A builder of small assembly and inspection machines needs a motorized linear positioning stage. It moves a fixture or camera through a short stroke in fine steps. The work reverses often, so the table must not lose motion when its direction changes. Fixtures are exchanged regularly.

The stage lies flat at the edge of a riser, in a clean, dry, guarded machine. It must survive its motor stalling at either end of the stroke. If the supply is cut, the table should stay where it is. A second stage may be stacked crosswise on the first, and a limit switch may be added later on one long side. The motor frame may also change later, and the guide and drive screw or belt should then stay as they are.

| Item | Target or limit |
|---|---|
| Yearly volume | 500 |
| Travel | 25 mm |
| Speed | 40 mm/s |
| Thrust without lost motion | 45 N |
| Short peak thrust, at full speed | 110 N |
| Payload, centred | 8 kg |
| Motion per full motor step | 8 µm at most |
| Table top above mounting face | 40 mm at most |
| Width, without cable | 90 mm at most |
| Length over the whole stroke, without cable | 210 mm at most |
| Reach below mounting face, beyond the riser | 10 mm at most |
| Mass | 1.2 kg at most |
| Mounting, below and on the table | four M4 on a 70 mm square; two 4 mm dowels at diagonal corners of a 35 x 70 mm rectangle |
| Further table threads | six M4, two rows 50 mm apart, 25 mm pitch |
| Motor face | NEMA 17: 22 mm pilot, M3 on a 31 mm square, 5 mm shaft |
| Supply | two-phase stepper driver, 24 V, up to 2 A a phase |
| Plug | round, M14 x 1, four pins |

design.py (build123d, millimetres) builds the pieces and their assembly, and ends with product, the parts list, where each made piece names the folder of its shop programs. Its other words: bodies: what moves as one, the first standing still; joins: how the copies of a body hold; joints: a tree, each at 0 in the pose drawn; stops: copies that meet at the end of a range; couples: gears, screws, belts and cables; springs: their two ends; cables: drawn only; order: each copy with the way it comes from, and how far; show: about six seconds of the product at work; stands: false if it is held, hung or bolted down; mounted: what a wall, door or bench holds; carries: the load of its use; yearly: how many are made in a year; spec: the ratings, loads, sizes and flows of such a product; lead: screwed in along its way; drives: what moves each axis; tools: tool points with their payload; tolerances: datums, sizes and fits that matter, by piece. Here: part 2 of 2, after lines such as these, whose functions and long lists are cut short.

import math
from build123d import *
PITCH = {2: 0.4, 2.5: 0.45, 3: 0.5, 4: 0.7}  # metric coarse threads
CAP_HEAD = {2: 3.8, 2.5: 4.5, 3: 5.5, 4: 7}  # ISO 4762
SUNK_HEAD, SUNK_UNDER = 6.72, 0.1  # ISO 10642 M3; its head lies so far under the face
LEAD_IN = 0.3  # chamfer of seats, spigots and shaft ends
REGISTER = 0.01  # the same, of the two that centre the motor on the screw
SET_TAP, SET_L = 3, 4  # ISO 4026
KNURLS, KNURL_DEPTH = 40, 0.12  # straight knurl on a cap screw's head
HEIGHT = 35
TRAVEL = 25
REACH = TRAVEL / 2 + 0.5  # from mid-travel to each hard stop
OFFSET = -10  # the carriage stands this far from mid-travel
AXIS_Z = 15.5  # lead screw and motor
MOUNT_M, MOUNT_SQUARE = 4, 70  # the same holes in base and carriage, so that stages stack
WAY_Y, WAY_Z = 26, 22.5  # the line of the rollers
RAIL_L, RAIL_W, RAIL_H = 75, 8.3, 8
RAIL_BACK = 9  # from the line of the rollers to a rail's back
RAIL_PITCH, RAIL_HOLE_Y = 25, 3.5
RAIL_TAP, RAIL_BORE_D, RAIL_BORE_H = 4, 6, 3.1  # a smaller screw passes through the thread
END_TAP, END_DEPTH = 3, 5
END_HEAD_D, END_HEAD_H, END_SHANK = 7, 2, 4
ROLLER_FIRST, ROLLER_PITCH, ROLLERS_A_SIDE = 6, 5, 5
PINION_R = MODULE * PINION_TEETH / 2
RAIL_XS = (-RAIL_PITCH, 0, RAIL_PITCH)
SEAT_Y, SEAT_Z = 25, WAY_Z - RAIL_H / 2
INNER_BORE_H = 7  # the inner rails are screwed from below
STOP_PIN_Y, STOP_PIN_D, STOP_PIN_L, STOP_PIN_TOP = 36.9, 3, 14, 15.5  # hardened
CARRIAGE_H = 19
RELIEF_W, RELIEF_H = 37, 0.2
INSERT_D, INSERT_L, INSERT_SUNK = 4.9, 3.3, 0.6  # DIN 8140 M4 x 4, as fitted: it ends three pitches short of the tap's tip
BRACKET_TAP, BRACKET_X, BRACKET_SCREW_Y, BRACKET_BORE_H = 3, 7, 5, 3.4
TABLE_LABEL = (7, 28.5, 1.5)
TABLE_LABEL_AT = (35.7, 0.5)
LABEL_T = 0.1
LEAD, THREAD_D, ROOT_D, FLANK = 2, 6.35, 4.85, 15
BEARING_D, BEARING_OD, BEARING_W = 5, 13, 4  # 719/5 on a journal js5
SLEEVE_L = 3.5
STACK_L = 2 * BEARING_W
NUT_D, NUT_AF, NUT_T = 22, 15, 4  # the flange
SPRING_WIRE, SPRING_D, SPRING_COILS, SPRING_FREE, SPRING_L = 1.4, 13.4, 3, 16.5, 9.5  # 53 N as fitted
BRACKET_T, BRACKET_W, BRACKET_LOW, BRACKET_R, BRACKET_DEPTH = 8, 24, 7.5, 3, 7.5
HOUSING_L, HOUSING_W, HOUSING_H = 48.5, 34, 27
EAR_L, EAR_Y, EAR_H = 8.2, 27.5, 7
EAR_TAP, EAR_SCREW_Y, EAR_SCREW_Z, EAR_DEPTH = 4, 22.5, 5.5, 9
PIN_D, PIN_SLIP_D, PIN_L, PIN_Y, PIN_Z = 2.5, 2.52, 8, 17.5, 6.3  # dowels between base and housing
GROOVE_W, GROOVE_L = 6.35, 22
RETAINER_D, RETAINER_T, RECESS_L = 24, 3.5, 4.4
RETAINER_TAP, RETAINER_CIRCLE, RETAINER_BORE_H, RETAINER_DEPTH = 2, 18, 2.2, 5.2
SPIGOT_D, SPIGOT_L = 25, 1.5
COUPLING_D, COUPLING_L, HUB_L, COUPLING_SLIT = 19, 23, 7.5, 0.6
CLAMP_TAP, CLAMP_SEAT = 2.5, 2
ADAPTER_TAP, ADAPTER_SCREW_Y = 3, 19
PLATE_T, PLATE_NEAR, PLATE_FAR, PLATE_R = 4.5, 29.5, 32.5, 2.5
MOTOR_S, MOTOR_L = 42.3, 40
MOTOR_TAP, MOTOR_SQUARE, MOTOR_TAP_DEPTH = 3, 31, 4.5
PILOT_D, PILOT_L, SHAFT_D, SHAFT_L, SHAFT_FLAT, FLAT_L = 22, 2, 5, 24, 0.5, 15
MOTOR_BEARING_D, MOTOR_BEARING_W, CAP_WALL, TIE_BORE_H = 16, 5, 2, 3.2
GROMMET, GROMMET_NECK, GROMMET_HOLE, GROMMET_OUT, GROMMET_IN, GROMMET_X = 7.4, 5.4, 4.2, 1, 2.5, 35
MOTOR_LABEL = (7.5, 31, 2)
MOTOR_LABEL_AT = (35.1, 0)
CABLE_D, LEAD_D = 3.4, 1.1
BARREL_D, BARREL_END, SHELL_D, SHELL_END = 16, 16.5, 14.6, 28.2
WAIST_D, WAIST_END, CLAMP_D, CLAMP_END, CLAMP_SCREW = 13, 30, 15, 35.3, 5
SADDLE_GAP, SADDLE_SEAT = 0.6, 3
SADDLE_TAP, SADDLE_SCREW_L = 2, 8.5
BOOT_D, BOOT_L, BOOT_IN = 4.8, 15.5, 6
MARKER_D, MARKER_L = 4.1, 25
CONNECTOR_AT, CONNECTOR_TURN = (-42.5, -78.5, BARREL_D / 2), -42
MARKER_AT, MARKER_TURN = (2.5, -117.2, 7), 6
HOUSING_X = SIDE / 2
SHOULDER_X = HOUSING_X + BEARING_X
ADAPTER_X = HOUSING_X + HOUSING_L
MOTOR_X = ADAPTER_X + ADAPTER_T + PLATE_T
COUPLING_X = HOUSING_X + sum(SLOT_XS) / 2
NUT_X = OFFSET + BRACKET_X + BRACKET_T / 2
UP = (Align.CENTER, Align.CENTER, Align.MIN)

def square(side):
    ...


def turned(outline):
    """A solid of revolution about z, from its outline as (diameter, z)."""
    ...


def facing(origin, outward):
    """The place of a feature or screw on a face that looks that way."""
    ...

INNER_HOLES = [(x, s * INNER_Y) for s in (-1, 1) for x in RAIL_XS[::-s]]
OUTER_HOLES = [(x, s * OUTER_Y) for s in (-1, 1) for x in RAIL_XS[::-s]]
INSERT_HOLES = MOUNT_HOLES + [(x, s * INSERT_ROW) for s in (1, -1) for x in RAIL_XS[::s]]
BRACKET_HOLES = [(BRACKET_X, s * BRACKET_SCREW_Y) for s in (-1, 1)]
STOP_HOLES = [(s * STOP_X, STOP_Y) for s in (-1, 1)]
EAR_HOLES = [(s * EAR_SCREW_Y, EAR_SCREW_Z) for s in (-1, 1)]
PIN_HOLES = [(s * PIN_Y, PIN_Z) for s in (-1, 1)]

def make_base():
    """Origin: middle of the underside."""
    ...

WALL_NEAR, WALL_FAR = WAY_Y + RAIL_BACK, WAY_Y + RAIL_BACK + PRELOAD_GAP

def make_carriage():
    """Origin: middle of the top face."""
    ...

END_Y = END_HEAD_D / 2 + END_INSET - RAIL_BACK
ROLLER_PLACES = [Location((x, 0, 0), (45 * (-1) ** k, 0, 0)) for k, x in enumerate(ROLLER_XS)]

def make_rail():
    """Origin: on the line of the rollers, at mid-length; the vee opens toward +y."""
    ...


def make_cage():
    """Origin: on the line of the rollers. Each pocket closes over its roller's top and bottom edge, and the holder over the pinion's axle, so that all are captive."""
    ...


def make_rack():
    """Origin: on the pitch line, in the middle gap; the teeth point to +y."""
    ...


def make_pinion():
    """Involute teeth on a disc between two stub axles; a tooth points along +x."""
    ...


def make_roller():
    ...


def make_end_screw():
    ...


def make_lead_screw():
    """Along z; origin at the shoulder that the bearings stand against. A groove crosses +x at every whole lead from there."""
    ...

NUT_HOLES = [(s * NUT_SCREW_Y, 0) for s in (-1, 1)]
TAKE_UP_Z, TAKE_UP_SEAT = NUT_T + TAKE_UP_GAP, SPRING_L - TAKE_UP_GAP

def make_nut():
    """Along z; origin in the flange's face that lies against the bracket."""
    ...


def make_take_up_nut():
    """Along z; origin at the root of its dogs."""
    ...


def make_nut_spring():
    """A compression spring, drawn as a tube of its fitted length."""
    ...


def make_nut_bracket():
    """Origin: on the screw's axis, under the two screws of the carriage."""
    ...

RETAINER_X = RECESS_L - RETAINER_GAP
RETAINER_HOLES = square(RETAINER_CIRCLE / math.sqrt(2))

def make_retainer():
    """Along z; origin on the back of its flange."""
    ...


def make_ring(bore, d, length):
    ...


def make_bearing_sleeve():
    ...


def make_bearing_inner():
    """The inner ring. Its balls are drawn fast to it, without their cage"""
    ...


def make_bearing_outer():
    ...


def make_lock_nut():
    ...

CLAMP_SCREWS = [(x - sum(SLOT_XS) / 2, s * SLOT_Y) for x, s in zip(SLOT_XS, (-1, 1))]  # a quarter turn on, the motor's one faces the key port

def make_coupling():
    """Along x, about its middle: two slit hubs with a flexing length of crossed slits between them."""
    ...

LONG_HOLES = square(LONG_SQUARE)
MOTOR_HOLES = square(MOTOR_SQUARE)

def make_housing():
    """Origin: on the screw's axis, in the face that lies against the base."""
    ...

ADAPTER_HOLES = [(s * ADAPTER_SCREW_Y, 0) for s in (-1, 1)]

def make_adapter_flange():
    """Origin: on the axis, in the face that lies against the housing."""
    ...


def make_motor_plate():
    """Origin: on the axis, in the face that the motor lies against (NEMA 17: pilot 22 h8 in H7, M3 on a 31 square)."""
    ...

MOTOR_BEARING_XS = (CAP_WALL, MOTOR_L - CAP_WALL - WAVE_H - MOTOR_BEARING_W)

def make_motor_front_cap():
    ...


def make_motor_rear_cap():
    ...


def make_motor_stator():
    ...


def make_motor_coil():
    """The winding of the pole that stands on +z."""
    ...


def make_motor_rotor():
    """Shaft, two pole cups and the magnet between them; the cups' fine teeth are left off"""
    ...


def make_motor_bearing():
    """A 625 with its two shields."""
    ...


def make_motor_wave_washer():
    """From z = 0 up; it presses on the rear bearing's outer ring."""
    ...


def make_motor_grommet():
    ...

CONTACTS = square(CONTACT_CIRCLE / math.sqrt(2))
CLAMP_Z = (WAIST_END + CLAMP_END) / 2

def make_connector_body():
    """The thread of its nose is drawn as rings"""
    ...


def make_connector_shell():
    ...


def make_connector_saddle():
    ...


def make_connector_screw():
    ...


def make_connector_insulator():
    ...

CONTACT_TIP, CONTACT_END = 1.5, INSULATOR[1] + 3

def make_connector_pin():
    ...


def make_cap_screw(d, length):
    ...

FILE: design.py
def make_knurled_screw(d, length):
    with BuildPart() as screw:
        add(make_cap_screw(d, length))
        with BuildSketch(Plane.XY.offset(d)):
            with PolarLocations(CAP_HEAD[d] / 2, KNURLS):
                RegularPolygon(KNURL_DEPTH, 4)
        extrude(amount=-0.75 * d, mode=Mode.SUBTRACT)
    return screw.part


def make_sunk_screw(d, length):
    with BuildPart() as screw:
        add(turned([(0, -length), (d - 2 * LEAD_IN, -length), (d, LEAD_IN - length), (d, (d - SUNK_HEAD) / 2), (SUNK_HEAD, 0), (0, 0)]))
        with BuildSketch():
            RegularPolygon(1, 6, major_radius=False)
        extrude(amount=-1.3, mode=Mode.SUBTRACT)
    return screw.part


def make_set_screw():
    with BuildPart() as screw:
        with BuildSketch():
            Circle(SET_TAP / 2)
        extrude(amount=-SET_L)
        chamfer(screw.edges().group_by(Axis.Z)[0], 0.36)
        with BuildSketch():
            RegularPolygon(0.75, 6, major_radius=False)
        extrude(amount=-1.56, mode=Mode.SUBTRACT)
    return screw.part


def make_dowel(d, length):
    with BuildPart() as pin:
        Cylinder(d / 2, length, align=UP)
        chamfer(pin.edges().filter_by(GeomType.CIRCLE), 0.1 * d)
    return pin.part


def make_wire_insert():
    """From z = 0 down. It is a coil of wire, drawn as a sleeve with a ring at each turn"""
    pitch, seam = PITCH[MOUNT_M], 0.2
    turns = [(MOUNT_M + 2 * (seam - abs(z)), z - k * pitch) for k in range(int(INSERT_L / pitch)) for z in (seam, 0, -seam)]
    with BuildPart() as insert:
        add(turned([*turns[1:], (MOUNT_M, -INSERT_L), (INSERT_D, -INSERT_L), (INSERT_D, 0)]))
    return insert.part


def make_label(length, width, corner):
    with BuildPart() as label:
        with BuildSketch():
            RectangleRounded(length, width, corner)
        extrude(amount=LABEL_T)
    return label.part


# ---------------------------------------------------------------- places
def on_axis(x):
    """A piece that is built along z, on the screw's axis."""
    return DRIVE * Plane.YZ.offset(x).location


def spot(x, y, z):
    """A point of the stage, measured from the middle of the base's underside."""
    return [x, y, LIFT + z]


LIFT = MOTOR_S / 2 - AXIS_Z  # the motor hangs below the base, which is bolted to a riser of the machine
BASE = Pos(0, 0, LIFT)
DRIVE = BASE * Pos(0, 0, AXIS_Z)
TABLE = BASE * Pos(OFFSET, 0, HEIGHT)
HOUSING = DRIVE * Pos(HOUSING_X, 0, 0)
MOTOR = DRIVE * Pos(MOTOR_X, 0, 0)
CAGE_X = OFFSET / 2
RAILS = [BASE * Location((x, s * WAY_Y, WAY_Z), turn) for x, turns in ((0, ((0, 0, 180), (0, 0, 0))), (OFFSET, ((0, 180, 0), (180, 0, 0)))) for s, turn in zip((-1, 1), turns)]
CAGES = [BASE * Pos(CAGE_X, s * WAY_Y, WAY_Z) for s in (-1, 1)]
PINION_TURN = math.degrees(CAGE_X / PINION_R)
CONNECTOR = Pos(*CONNECTOR_AT) * Rot(0, 0, CONNECTOR_TURN) * Plane.YZ.location * Rot(0, 0, 180)  # its saddle lies underneath
MARKER = Pos(*MARKER_AT) * Rot(0, 0, MARKER_TURN) * Plane.YZ.location
UNDER, FRONT, REAR = (0, 0, -1), (-1, 0, 0), (1, 0, 0)

if __name__ == "__main__":
    rail, rack, end_screw, roller, cage, pinion = make_rail(), make_rack(), make_end_screw(), make_roller(), make_cage(), make_pinion()
    inner_ring, outer_ring, insert, set_screw = make_bearing_inner(), make_bearing_outer(), make_wire_insert(), make_set_screw()
    m2x6, m25x5, m25x8, m25x12, m25x30 = make_cap_screw(2, 6), make_cap_screw(2.5, 5), make_cap_screw(2.5, 8), make_cap_screw(2.5, 12), make_cap_screw(2.5, 30)
    m3x8, m3x12, m3x30, m4x16, sunk = make_cap_screw(3, 8), make_cap_screw(3, 12), make_cap_screw(3, 30), make_cap_screw(4, 16), make_sunk_screw(ADAPTER_TAP, 8)
    dowel, coil, motor_bearing, contact, clamp_screw = make_dowel(PIN_D, PIN_L), make_motor_coil(), make_motor_bearing(), make_connector_pin(), make_connector_screw()
    ear_screw = make_knurled_screw(EAR_TAP, 16)
    bearing_xs = (SHOULDER_X, SHOULDER_X + BEARING_W)
    assembly = Compound(children=[
        BASE * make_base(),  # Base-1
        BASE * Pos(0, STOP_PIN_Y, STOP_PIN_TOP - STOP_PIN_L) * make_dowel(STOP_PIN_D, STOP_PIN_L),  # Stop pin-1
        *[BASE * facing((x, y, INNER_BORE_H), UNDER) * m4x16 for x, y in INNER_HOLES],  # Inner rail screw
        TABLE * make_carriage(),  # Carriage-1
        *[TABLE * Pos(x, y, -INSERT_SUNK) * insert for x, y in INSERT_HOLES],  # Wire insert
        *[BASE * facing((OFFSET + x, y, SEAT_Z + RAIL_BORE_H), UNDER) * m3x12 for x, y in OUTER_HOLES],  # Outer rail screw
        *[BASE * facing((OFFSET + x, WALL_NEAR + SET_L, WAY_Z), (0, 1, 0)) * set_screw for x in RAIL_XS],  # Preload screw
        *[TABLE * facing((x, y, -CARRIAGE_H), UNDER) * m25x5 for x, y in STOP_HOLES],  # Stop screw
        TABLE * Pos(*TABLE_LABEL_AT, -RELIEF_H) * make_label(*TABLE_LABEL),  # Carriage label-1
        *[place * rail for place in RAILS],  # Rail
        *[place * Pos(0, -PINION_R, 0) * rack for place in RAILS],  # Rack
        *[place * facing((s * RAIL_L / 2, END_Y, 0), (s, 0, 0)) * end_screw for place in RAILS for s in (-1, 1)],  # End screw
        *[place * cage for place in CAGES],  # Cage
        *[place * pocket * roller for place in CAGES for pocket in ROLLER_PLACES],  # Roller
        *[place * Rot(0, 0, -s * PINION_TURN) * pinion for s, place in zip((-1, 1), CAGES)],  # Pinion
        DRIVE * Pos(OFFSET + BRACKET_X, 0, 0) * make_nut_bracket(),  # Nut bracket-1
        *[TABLE * Pos(x, y, -BRACKET_BORE_H) * m3x8 for x, y in BRACKET_HOLES],  # Bracket screw
        on_axis(NUT_X) * make_nut(),  # Nut-1
        on_axis(NUT_X + NUT_T) * make_nut_spring(),  # Nut spring-1
        on_axis(NUT_X + TAKE_UP_Z) * make_take_up_nut(),  # Take-up nut-1
        *[DRIVE * facing((NUT_X - BRACKET_T, y, z), FRONT) * m25x12 for y, z in NUT_HOLES],  # Nut screw
        on_axis(SHOULDER_X) * make_lead_screw(),  # Lead screw-1
        *[on_axis(x) * inner_ring for x in bearing_xs],  # Bearing inner ring
        *[on_axis(x) * outer_ring for x in bearing_xs],  # Bearing outer ring
        on_axis(SHOULDER_X + STACK_L) * make_bearing_sleeve(),  # Bearing sleeve-1
        on_axis(SHOULDER_X + STACK_L + SLEEVE_L) * make_lock_nut(),  # Lock nut-1
        on_axis(HOUSING_X + RETAINER_X) * make_retainer(),  # Retainer-1
        *[HOUSING * facing((RETAINER_X - RETAINER_T + RETAINER_BORE_H, y, z), FRONT) * m2x6 for y, z in RETAINER_HOLES],  # Retainer screw
        HOUSING * make_housing(),  # Housing-1
        *[BASE * facing((HOUSING_X - PIN_L / 2, y, z), REAR) * dowel for y, z in PIN_HOLES],  # Housing dowel
        *[BASE * facing((HOUSING_X + EAR_L, y, z), REAR) * ear_screw for y, z in EAR_HOLES],  # Ear screw
        *[HOUSING * facing((GROOVE_L, y, z), FRONT) * m25x30 for y, z in LONG_HOLES],  # Long screw
        DRIVE * Pos(COUPLING_X, 0, 0) * make_coupling(),  # Coupling-1
        *[DRIVE * Pos(COUPLING_X + x, y, CLAMP_SEAT) * m25x8 for x, y in CLAMP_SCREWS],  # Clamp screw
        DRIVE * Pos(ADAPTER_X, 0, 0) * make_adapter_flange(),  # Adapter flange-1
        MOTOR * make_motor_plate(),  # Motor plate-1
        *[MOTOR * facing((-SUNK_UNDER, y, z), REAR) * sunk for y, z in ADAPTER_HOLES],  # Flange screw
        *[MOTOR * facing((-PLATE_T, y, z), FRONT) * m3x8 for y, z in MOTOR_HOLES],  # Motor screw
        MOTOR * make_motor_front_cap(),  # Motor front cap-1
        MOTOR * make_motor_stator(),  # Motor stator-1
        MOTOR * make_motor_rear_cap(),  # Motor rear cap-1
        MOTOR * make_motor_rotor(),  # Motor rotor-1
        *[MOTOR * Rot(45 * k, 0, 0) * coil for k in range(8)],  # Motor coil
        *[on_axis(MOTOR_X + x) * motor_bearing for x in MOTOR_BEARING_XS],  # Motor bearing
        on_axis(MOTOR_X + MOTOR_BEARING_XS[1] + MOTOR_BEARING_W) * make_motor_wave_washer(),  # Motor wave washer-1
        *[MOTOR * facing((MOTOR_L - TIE_BORE_H, y, z), REAR) * m3x30 for y, z in MOTOR_HOLES],  # Motor tie screw
        MOTOR * Pos(GROMMET_X, -MOTOR_S / 2, 0) * make_motor_grommet(),  # Motor grommet-1
        MOTOR * Pos(*MOTOR_LABEL_AT, MOTOR_S / 2) * make_label(*MOTOR_LABEL),  # Motor label-1
        CONNECTOR * make_connector_body(),  # Connector body-1
        CONNECTOR * make_connector_shell(),  # Connector shell-1
        CONNECTOR * make_connector_saddle(),  # Connector saddle-1
        *[CONNECTOR * facing((s * CLAMP_SCREW, SADDLE_SEAT, CLAMP_Z), (0, 1, 0)) * clamp_screw for s in (-1, 1)],  # Connector screw
        CONNECTOR * make_connector_insulator(),  # Connector insulator-1
        *[CONNECTOR * Pos(x, y, 0) * contact for x, y in CONTACTS],  # Connector pin
        CONNECTOR * Pos(0, 0, CLAMP_END - BOOT_IN) * make_ring(CABLE_D, BOOT_D, BOOT_IN + BOOT_L),  # Shrink sleeve-1
        MARKER * make_ring(CABLE_D, MARKER_D, MARKER_L),  # Cable marker-1
    ])


# ---------------------------------------------------------------- the product
def copies(name, *numbers):
    return [f"{name}-{n}" for n in numbers]


def first(name, count):
    return copies(name, *range(1, count + 1))


def made(folder, material, finish, **more):
    return {"folder": folder, "material": material, "finish": finish, **more}


def bought(name, material, finish, grams, **more):
    return {"bought": name, "material": material, "finish": finish, "grams": grams, **more}


def screw(name, finish="blackened steel"):
    return {"bought": name, "finish": finish}


def thread(male, d, start, end, pitch=None):
    return {"male": male, "d": d, "pitch": pitch or PITCH[d], "from": list(start), "to": list(end)}


def along(place, z, way=1, x=0, y=0):
    """A cable's point on a piece's axis, and its direction there."""
    at = (place * Pos(x, y, z)).position
    return ["frame", list(at), list((place * Pos(x, y, z + way)).position - at)]


ALUMINIUM, BLACK = "aluminium 6061-T6", "black anodised"
STEPPER = "NEMA 17 stepper motor, 42 x 40, 0.9 degree, 1.7 A, 0.31 N m, D shaft 5"
PLUG = "circular cable connector M14 x 1, 4 pins, 125 V, 5 A"
BEARING = "angular contact ball bearing 719/5, 5 x 13 x 4, of a matched DB pair with 15 N preload"
WAYS = "crossed roller way set, size 3 x 75: four rails of 60 HRC, two cages with captive rollers, anti-creep rack and pinion"
ROLLERS = 2 * ROLLERS_A_SIDE
THRUST, PEAK, STALL = 45, 110, 500  # N
MOTOR_PARTS = ["Motor front cap-1", "Motor stator-1", "Motor rear cap-1", "Motor rotor-1", "Motor wave washer-1", "Motor grommet-1", *first("Motor coil", 8), *first("Motor bearing", 2), *first("Motor tie screw", 4)]
PLUG_PARTS = ["Connector body-1", "Connector shell-1", "Connector saddle-1", "Connector insulator-1", *first("Connector screw", 2), *first("Connector pin", 4)]
LEAD_COLOURS = ("red plastic", "blue plastic", "green plastic", "black plastic")
EXIT = Vector(spot(MOTOR_X + GROMMET_X, -MOTOR_S / 2, AXIS_Z))
JACKET_AT, JACKET_WAY = EXIT + Vector(-1.2, -6.4, -0.7), Vector(-0.55, -0.83, -0.12)
CABLE_WAY = [((118.8, -38.6, 18), (-0.78, -0.6, -0.17)), ((97, -57, 13), (-0.7, -0.69, -0.18)), ((71.7, -81.5, 8), (-0.74, -0.67, -0.08)), ((44.4, -104.5, 7), (-0.8, -0.6, 0))]


def rail_steps(n, way, screws):
    """A rail is laid on its seat, and screwed from below."""
    return [{"put": [f"Rail-{n}", f"Rack-{n}"], "from": [0, 0, way], "travel": 15}, {"put": screws, "from": [0, 0, -1], "travel": 25}]


def cage_parts(n):
    return [f"Cage-{n}", f"Pinion-{n}", *first("Roller", n * ROLLERS)[-ROLLERS:]]


product = {
    "name": "Motorized linear stage, 80 mm, 25 mm travel",
    "yearly": 500,
    "pieces": {
        "Base": made("base", ALUMINIUM, BLACK),
        "Carriage": made("carriage", ALUMINIUM, BLACK),
        "Housing": made("housing", ALUMINIUM, BLACK),
        "Adapter flange": made("adapter_flange", ALUMINIUM, BLACK),
        "Motor plate": made("motor_plate", ALUMINIUM, BLACK),
        "Nut bracket": made("nut_bracket", ALUMINIUM, BLACK),
        "Lead screw": made("lead_screw", "stainless steel 303", "dark grey steel"),
        "Nut": made("nut", "phosphor bronze", "bronze"),
        "Take-up nut": made("take_up_nut", "phosphor bronze", "bronze"),
        "Nut spring": made("nut_spring", "spring steel", "blackened steel"),
        "Retainer": made("retainer", "free-cutting steel 11SMnPb30", "blackened steel"),
        "Bearing sleeve": made("bearing_sleeve", "stainless steel 303", "stainless steel"),
        "Rail": bought(WAYS, "bearing steel 100Cr6", "ground steel", 32.7, threads=[
            *[thread(False, RAIL_TAP, (x, RAIL_HOLE_Y - RAIL_BACK, -RAIL_H / 2), (x, RAIL_HOLE_Y - RAIL_BACK, RAIL_H / 2 - RAIL_BORE_H)) for x in RAIL_XS],
            *[thread(False, END_TAP, (s * RAIL_L / 2, END_Y, 0), (s * (RAIL_L / 2 - END_DEPTH), END_Y, 0)) for s in (-1, 1)]]),
        "Rack": bought(WAYS, "stainless steel", "stainless steel", 0.3),
        "Cage": bought(WAYS, "acetal (POM)", "black plastic", 0.55),
        "Roller": bought(WAYS, "bearing steel 100Cr6", "ground steel", 0.15),
        "Pinion": bought(WAYS, "stainless steel", "stainless steel", 0.1),
        "End screw": bought("end screw M3 x 4 for crossed roller rails, low head 7 x 2", "steel", "blackened steel", 0.78, threads=[thread(True, END_TAP, (0, 0, 0), (0, 0, -END_SHANK))]),
        "Wire insert": bought("wire thread insert M4, 1 d, DIN 8140", "stainless steel 304", "stainless steel", 0.16, threads=[thread(True, INSERT_D, (0, 0, 0), (0, 0, -INSERT_L), PITCH[MOUNT_M]), thread(False, MOUNT_M, (0, 0, 0), (0, 0, -INSERT_L))]),
        "Bearing inner ring": bought(BEARING, "bearing steel 100Cr6", "ground steel", 1.0),
        "Bearing outer ring": bought(BEARING, "bearing steel 100Cr6", "ground steel", 1.3),
        "Coupling": bought("flexible slit clamp coupling 19 x 23, bores 4 and 5, 1 N m", "aluminium 7075-T6", BLACK, 13, threads=[thread(False, CLAMP_TAP, (x, y, -COUPLING_SLIT / 2), (x, y, -7)) for x, y in CLAMP_SCREWS]),
        "Lock nut": screw("ISO4035 M5x0.5", "stainless steel"),
        "Stop pin": bought("hardened dowel pin ISO 8734 3 m6 x 14", "bearing steel 100Cr6", "ground steel", 0.8),
        "Housing dowel": screw("ISO2338 2.5x8", "ground steel"),
        "Inner rail screw": screw("ISO4762 M4x16"),
        "Outer rail screw": screw("ISO4762 M3x12"),
        "Preload screw": screw("ISO4026 M3x4"),
        "Nut screw": screw("ISO4762 M2.5x12"),
        "Stop screw": screw("ISO4762 M2.5x5"),
        "Bracket screw": screw("ISO4762 M3x8"),
        "Retainer screw": screw("ISO4762 M2x6"),
        "Ear screw": screw("ISO4762 M4x16"),
        "Long screw": screw("ISO4762 M2.5x30"),
        "Clamp screw": screw("ISO4762 M2.5x8"),
        "Flange screw": screw("ISO10642 M3x8"),
        "Motor screw": screw("ISO4762 M3x8"),
        "Motor front cap": bought(STEPPER, "die-cast aluminium", "black paint", 24, threads=[thread(False, MOTOR_TAP, (0, y, z), (MOTOR_TAP_DEPTH, y, z)) for y, z in MOTOR_HOLES]),
        "Motor stator": bought(STEPPER, "laminated steel", "black paint", 128),
        "Motor rear cap": bought(STEPPER, "die-cast aluminium", "black paint", 23),
        "Motor rotor": bought(STEPPER, "steel", "ground steel", 62),
        "Motor coil": bought(STEPPER, "copper", "copper", 3.5),
        "Motor bearing": bought(STEPPER, "steel", "ground steel", 4.5),
        "Motor wave washer": bought(STEPPER, "spring steel", "blackened steel", 0.1),
        "Motor tie screw": bought(STEPPER, "steel", "zinc steel", 1.8),
        "Motor grommet": bought(STEPPER, "PA6", "grey plastic", 0.1),
        "Connector body": bought(PLUG, "brass, nickel plated", "nickel", 8),
        "Connector shell": bought(PLUG, "brass, nickel plated", "nickel", 10, threads=[thread(False, SADDLE_TAP, (s * CLAMP_SCREW, -SADDLE_GAP / 2, CLAMP_Z), (s * CLAMP_SCREW, -CLAMP_D / 2, CLAMP_Z)) for s in (-1, 1)]),
        "Connector saddle": bought(PLUG, "brass, nickel plated", "nickel", 2.4),
        "Connector screw": bought(PLUG, "brass, nickel plated", "nickel", 0.25, threads=[thread(True, SADDLE_TAP, (0, 0, 0), (0, 0, -SADDLE_SCREW_L))]),
        "Connector insulator": bought(PLUG, "PBT", "black plastic", 1),
        "Connector pin": bought(PLUG, "brass, silver plated", "brass", 0.1),
        "Shrink sleeve": bought("heat-shrink sleeve 6.4 / 3.2, 22 long", "polyolefin", "black rubber", 0.2),
        "Cable marker": bought("heat-shrink cable marker 4.8 / 2.4, 25 long", "polyolefin", "white plastic", 0.1),
        "Carriage label": bought("self-adhesive label 28.5 x 7", "polyester film", "white plastic", 0.03),
        "Motor label": bought("self-adhesive label 31 x 7.5", "polyester film", "white plastic", 0.03),
    },
    "bodies": {
        "frame": ["Base-1"],
        "carriage": ["Carriage-1", "Carriage label-1", *first("Wire insert", 10), *first("Outer rail screw", 6), *first("Preload screw", 3), *first("Stop screw", 2),
                     *copies("Rail", 3, 4), *copies("Rack", 3, 4), *copies("End screw", 5, 6, 7, 8), "Nut bracket-1", *first("Bracket screw", 2), "Nut-1", "Take-up nut-1", "Nut spring-1", *first("Nut screw", 2)],
        "screw": ["Lead screw-1", *first("Bearing inner ring", 2), "Bearing sleeve-1", "Lock nut-1", "Coupling-1", *first("Clamp screw", 2), "Motor rotor-1"],
        "near cage": ["Cage-1", *first("Roller", ROLLERS)],
        "far cage": ["Cage-2", *first("Roller", 2 * ROLLERS)[ROLLERS:]],
        "near pinion": ["Pinion-1"],
        "far pinion": ["Pinion-2"],
    },
    "joins": [
        ["Stop pin-1", "Base-1", "press"], ["Housing dowel-1", "Base-1", "press"], ["Housing dowel-2", "Base-1", "press"],
        ["Coupling-1", "Lead screw-1", "clamp"], ["Coupling-1", "Motor rotor-1", "clamp"],
        ["Carriage label-1", "Carriage-1", "glue"], ["Motor label-1", "Motor rear cap-1", "glue"],
        # thread locker
        ["Lock nut-1", "Lead screw-1", "glue"],
        *[[name, "Carriage-1", "glue"] for name in first("Preload screw", 3)],
        *[[name, "Housing-1", "glue"] for name in first("Retainer screw", 4)],
    ],
    "joints": [
        {"name": "travel", "type": "slide", "on": "frame", "moves": "carriage", "at": spot(OFFSET, 0, WAY_Z), "axis": [1, 0, 0], "range": [-REACH - OFFSET, REACH - OFFSET]},
        {"name": "screw", "type": "hinge", "on": "frame", "moves": "screw", "at": spot(SHOULDER_X + STACK_L / 2, 0, AXIS_Z), "axis": [1, 0, 0]},
        *[{"name": f"{side} cage", "type": "slide", "on": "frame", "moves": f"{side} cage", "at": spot(CAGE_X, s * WAY_Y, WAY_Z), "axis": [1, 0, 0], "range": [-REACH / 2 - CAGE_X, REACH / 2 - CAGE_X]} for side, s in (("near", -1), ("far", 1))],
        *[{"name": f"{side} pinion", "type": "hinge", "on": f"{side} cage", "moves": f"{side} pinion", "at": spot(CAGE_X, s * WAY_Y, WAY_Z), "axis": [0, 0, -s]} for side, s in (("near", -1), ("far", 1))],
    ],
    "stops": [
        {"joint": "travel", "at": -REACH - OFFSET, "between": ["Stop screw-2", "Stop pin-1"]},
        {"joint": "travel", "at": REACH - OFFSET, "between": ["Stop screw-1", "Stop pin-1"]},
    ],
    "couples": [
        {"follows": "screw", "drive": "travel", "ratio": -360 / LEAD, "between": ["Lead screw-1", "Nut-1"]},
        *[{"follows": f"{side} pinion", "drive": "travel", "ratio": math.degrees(0.5 / PINION_R), "between": [f"Pinion-{n}", f"Rack-{n + 2}"]} for side, n in (("near", 1), ("far", 2))],
        *[{"follows": f"{side} cage", "drive": f"{side} pinion", "ratio": math.radians(PINION_R), "between": [f"Rack-{n}", f"Pinion-{n}"]} for side, n in (("near", 1), ("far", 2))],
    ],
    "springs": [{"copy": "Nut spring-1", "from": ["carriage", spot(NUT_X + NUT_T, 0, AXIS_Z)], "to": ["carriage", spot(NUT_X + NUT_T + SPRING_L, 0, AXIS_Z)]}],
    # The greased screw takes 0.62 N mm for each newton, and the spring's drag 0.032 N m: 0.1 N m at full speed gives the peak, and the holding torque the stall.
    # The nut's spring sets the rating, up to which there is no backlash; the flanks then bear 1.7 MPa at 0.36 m/s, a third of what greased bronze stands.
    # The gap between carriage and housing is open, so the machine round the stage has to guard it.
    "drives": [{"joint": "travel", "by": ["Motor stator-1", "Motor rotor-1"], "rated": THRUST, "peak": PEAK, "speed": 40, "brake": False}],
    "tools": [{"on": "Carriage-1", "at": spot(OFFSET, 0, HEIGHT), "payload_kg": 8}],
    # Supply: one rail, 24 V and 1.7 A a phase, from a microstep driver outside the stage, which limits the current and has the fuse; cutting its supply stops the motor.
    # Stepper: winding A (red, blue) on pins 1 and 2, winding B (green, black) on pins 3 and 4, through the one jacketed cable; leads 0.2 mm2, pins 5 A.
    # There is no brake, encoder, switch or fan.
    "cables": [
        {"d": CABLE_D, "finish": "black rubber", "through": [
            ["frame", list(JACKET_AT), list(JACKET_WAY)], *[["frame", list(at), list(way)] for at, way in CABLE_WAY],
            along(MARKER, MARKER_L, -1), along(MARKER, 0, -1), along(CONNECTOR, CLAMP_END + BOOT_L, -1), along(CONNECTOR, SHELL_END - 2, -1)]},
        *[{"d": LEAD_D, "finish": colour, "through": [
            ["frame", list(EXIT + Vector(-x, 3.5, -z)), [0, -1, 0]], ["frame", list(EXIT + Vector(-x, -GROMMET_OUT, -z)), [0, -1, 0]],
            ["frame", list(JACKET_AT + Vector(-0.8 * x, 0.6 * x, -z)), list(JACKET_WAY)]]} for colour, (x, z) in zip(LEAD_COLOURS, square(LEAD_D + 0.1))],
        *[{"d": LEAD_D, "finish": colour, "through": [along(CONNECTOR, SHELL_END - 2, -1, x / 3, y / 3), along(CONNECTOR, CONTACT_END, -1, x, y)]} for colour, (x, y) in zip(LEAD_COLOURS, CONTACTS)],
    ],
    "order": [
        {"put": ["Base-1"]},
        {"put": ["Stop pin-1"], "from": [0, 0, 1], "travel": 12},
        {"put": first("Housing dowel", 2), "from": [1, 0, 0], "travel": 6},
        # each inner rail is clamped against its shoulder while it is tightened, and checked for parallel in the open
        *rail_steps(1, 1, copies("Inner rail screw", 1, 2, 3)),
        *rail_steps(2, 1, copies("Inner rail screw", 4, 5, 6)),
        {"put": copies("End screw", 2, 3), "from": [-1, 0, 0], "travel": 6},
        {"group": "table", "steps": [
            {"put": ["Carriage-1"]},
            {"put": first("Wire insert", 10), "from": [0, 0, 1], "travel": 7},
            {"put": ["Nut bracket-1"], "from": [0, 0, -1], "travel": 16},
            {"put": first("Bracket screw", 2), "from": [0, 0, 1], "travel": 13},
            {"put": ["Stop screw-2"], "from": [0, 0, -1], "travel": 7},
            # the near rail is clamped against its wall and tightened; the far one stays slack
            *rail_steps(3, -1, copies("Outer rail screw", 1, 2, 3)),
            *rail_steps(4, -1, copies("Outer rail screw", 4, 5, 6)),
            {"put": copies("End screw", 5, 8), "from": [1, 0, 0], "travel": 6}]},
        # the greased cages start with their pinions at the racks' ends, and roll in to their places with the carriage
        {"put": cage_parts(1), "from": [0, -1, 0], "travel": 16},
        {"put": cage_parts(2), "from": [0, 1, 0], "travel": 16},
        {"put": ["@table"], "from": [1, 0, 0], "travel": 95},
        {"put": copies("End screw", 1, 4), "from": [1, 0, 0], "travel": 6},
        {"put": copies("End screw", 6, 7), "from": [-1, 0, 0], "travel": 6},
        {"put": ["Stop screw-1"], "from": [0, 0, -1], "travel": 22},
        # the preload is set at mid-travel, and the far rail then tightened through the key holes
        {"put": first("Preload screw", 3), "from": [0, 1, 0], "travel": 6},

        # a gripper holds the two nuts together against their spring while the screw runs in
        # their threads start at any angle: the dogs go in that way round which leaves 0.5 to 1.5 between the nuts on the screw
        {"group": "nut", "steps": [
            {"put": ["Nut-1"]},
            {"put": ["Nut spring-1"], "from": [1, 0, 0], "travel": 5},
            {"put": ["Take-up nut-1"], "from": [1, 0, 0], "travel": 14}]},
        {"group": "spindle", "steps": [
            {"put": ["Lead screw-1"]},
            {"put": ["Bearing inner ring-1", "Bearing outer ring-1"], "from": [1, 0, 0], "travel": 26},
            {"put": ["Bearing inner ring-2", "Bearing outer ring-2"], "from": [1, 0, 0], "travel": 22},
            {"put": ["Bearing sleeve-1"], "from": [1, 0, 0], "travel": 18},
            {"put": ["Lock nut-1"], "from": [1, 0, 0], "travel": 14}]},
        {"group": "motor", "steps": [
            {"put": ["Motor plate-1"]},
            {"put": ["Adapter flange-1"], "from": [-1, 0, 0], "travel": 6},
            {"put": first("Flange screw", 2), "from": [1, 0, 0], "travel": 10},
            {"put": MOTOR_PARTS, "from": [1, 0, 0], "travel": 36},
            {"put": first("Motor screw", 4), "from": [-1, 0, 0], "travel": 14}]},
        # the drive is built and tried on the bench with its motor, and comes off whole by the ear screws and the nut's screws
        {"group": "drive", "steps": [
            {"put": ["Housing-1"]},
            {"put": ["@spindle"], "from": [-1, 0, 0], "travel": 32},
            {"put": ["Retainer-1"], "from": [-1, 0, 0], "travel": 58},
            {"put": first("Retainer screw", 4), "from": [-1, 0, 0], "travel": 10},
            {"put": ["Coupling-1"], "from": [1, 0, 0], "travel": 30},
            {"put": ["Clamp screw-1"], "from": [0, 0, 1], "travel": 21},
            {"put": ["@motor"], "from": [1, 0, 0], "travel": 20},
            {"put": first("Long screw", 4), "from": [-1, 0, 0], "travel": 54},
            {"put": ["Clamp screw-2"], "from": [0, 0, 1], "travel": 21},
            {"put": ["@nut"], "from": [-1, 0, 0], "travel": 28, "lead": LEAD, "at": spot(NUT_X, 0, AXIS_Z)}]},
        {"put": ["@drive"], "from": [1, 0, 0], "travel": 54},
        # a straight ball-ended driver passes the motor plate 18 degrees off their axis
        {"put": first("Ear screw", 2), "from": [1, 0, 0], "travel": 18},
        # through the channel's open end; they are tightened with the carriage at the motor's end, where the screw centres the nut
        {"put": first("Nut screw", 2), "from": [-1, 0, 0], "travel": 56},
        {"put": ["Carriage label-1", "Motor label-1"], "from": [0, 0, 1], "travel": 5},
        {"put": ["Cable marker-1"], "from": along(MARKER, 0, -1)[2], "travel": 30},
        {"put": ["Shrink sleeve-1"], "from": along(CONNECTOR, 0, -1)[2], "travel": 25},
        # its shell goes over the cable first, the leads are soldered, then shell and saddle are screwed on
        {"put": PLUG_PARTS, "from": along(CONNECTOR, 0, -1)[2], "travel": 10},
    ],
    "show": [
        {"move": {"travel": TRAVEL / 2 - OFFSET}, "seconds": 1.6},
        {"move": {"travel": -TRAVEL / 2 - OFFSET}, "seconds": 1.8},
        *[{"move": {"travel": x}, "seconds": 0.6} for x in (5, 10, 15)],
        {"move": {"travel": 0}, "seconds": 1},
    ],
    "tolerances": {
        "Lead screw": {"features": [{"at": [BEARING_D / 2, 0, BEARING_W], "size": "js5", "ra": 0.4}]},
        "Housing": {"features": [{"at": [HOUSING_L + SPIGOT_L / 2, 0, (SPIGOT_D - REGISTER) / 2], "size": "h7"}]},
        "Motor plate": {"features": [{"at": [-PLATE_T - SPIGOT_L / 2, 0, (SPIGOT_D - REGISTER) / 2], "size": "h7"}, {"at": [-PLATE_T / 2, 0, PILOT_D / 2], "size": "H7"}]},
    },
    "carries": [{"on": ["Carriage-1"], "newtons": 80}],
    "stands": False,  # four M4 hold the base to the machine; each pair is reached with the carriage run to the other end
    "mounted": ["Base-1"],
    "spec": {
        "grams": 1000,
        "size": [None, None, MOTOR_S],
        "mates": [["Motor plate-1", "NEMA 17"], ["Base-1", f"holes {MOUNT_SQUARE}"], ["Carriage-1", f"holes {MOUNT_SQUARE}"]],
        "volts": 24,
        "work": [{"drive": "travel", "by": "motor", "out": "travel", "travel": TRAVEL, "newtons": THRUST, "rated": PEAK}],
        "loads": [  # the motor stalled against a stop
            {"on": "Stop pin-1", "newtons": STALL, "way": [1, 0, 0], "at": spot(-STOP_PIN_D / 2, STOP_PIN_Y, STOP_PIN_TOP - 1)},
            {"on": "Nut-1", "newtons": STALL, "way": [-1, 0, 0], "at": spot(NUT_X, 0, AXIS_Z)}],
    },
}
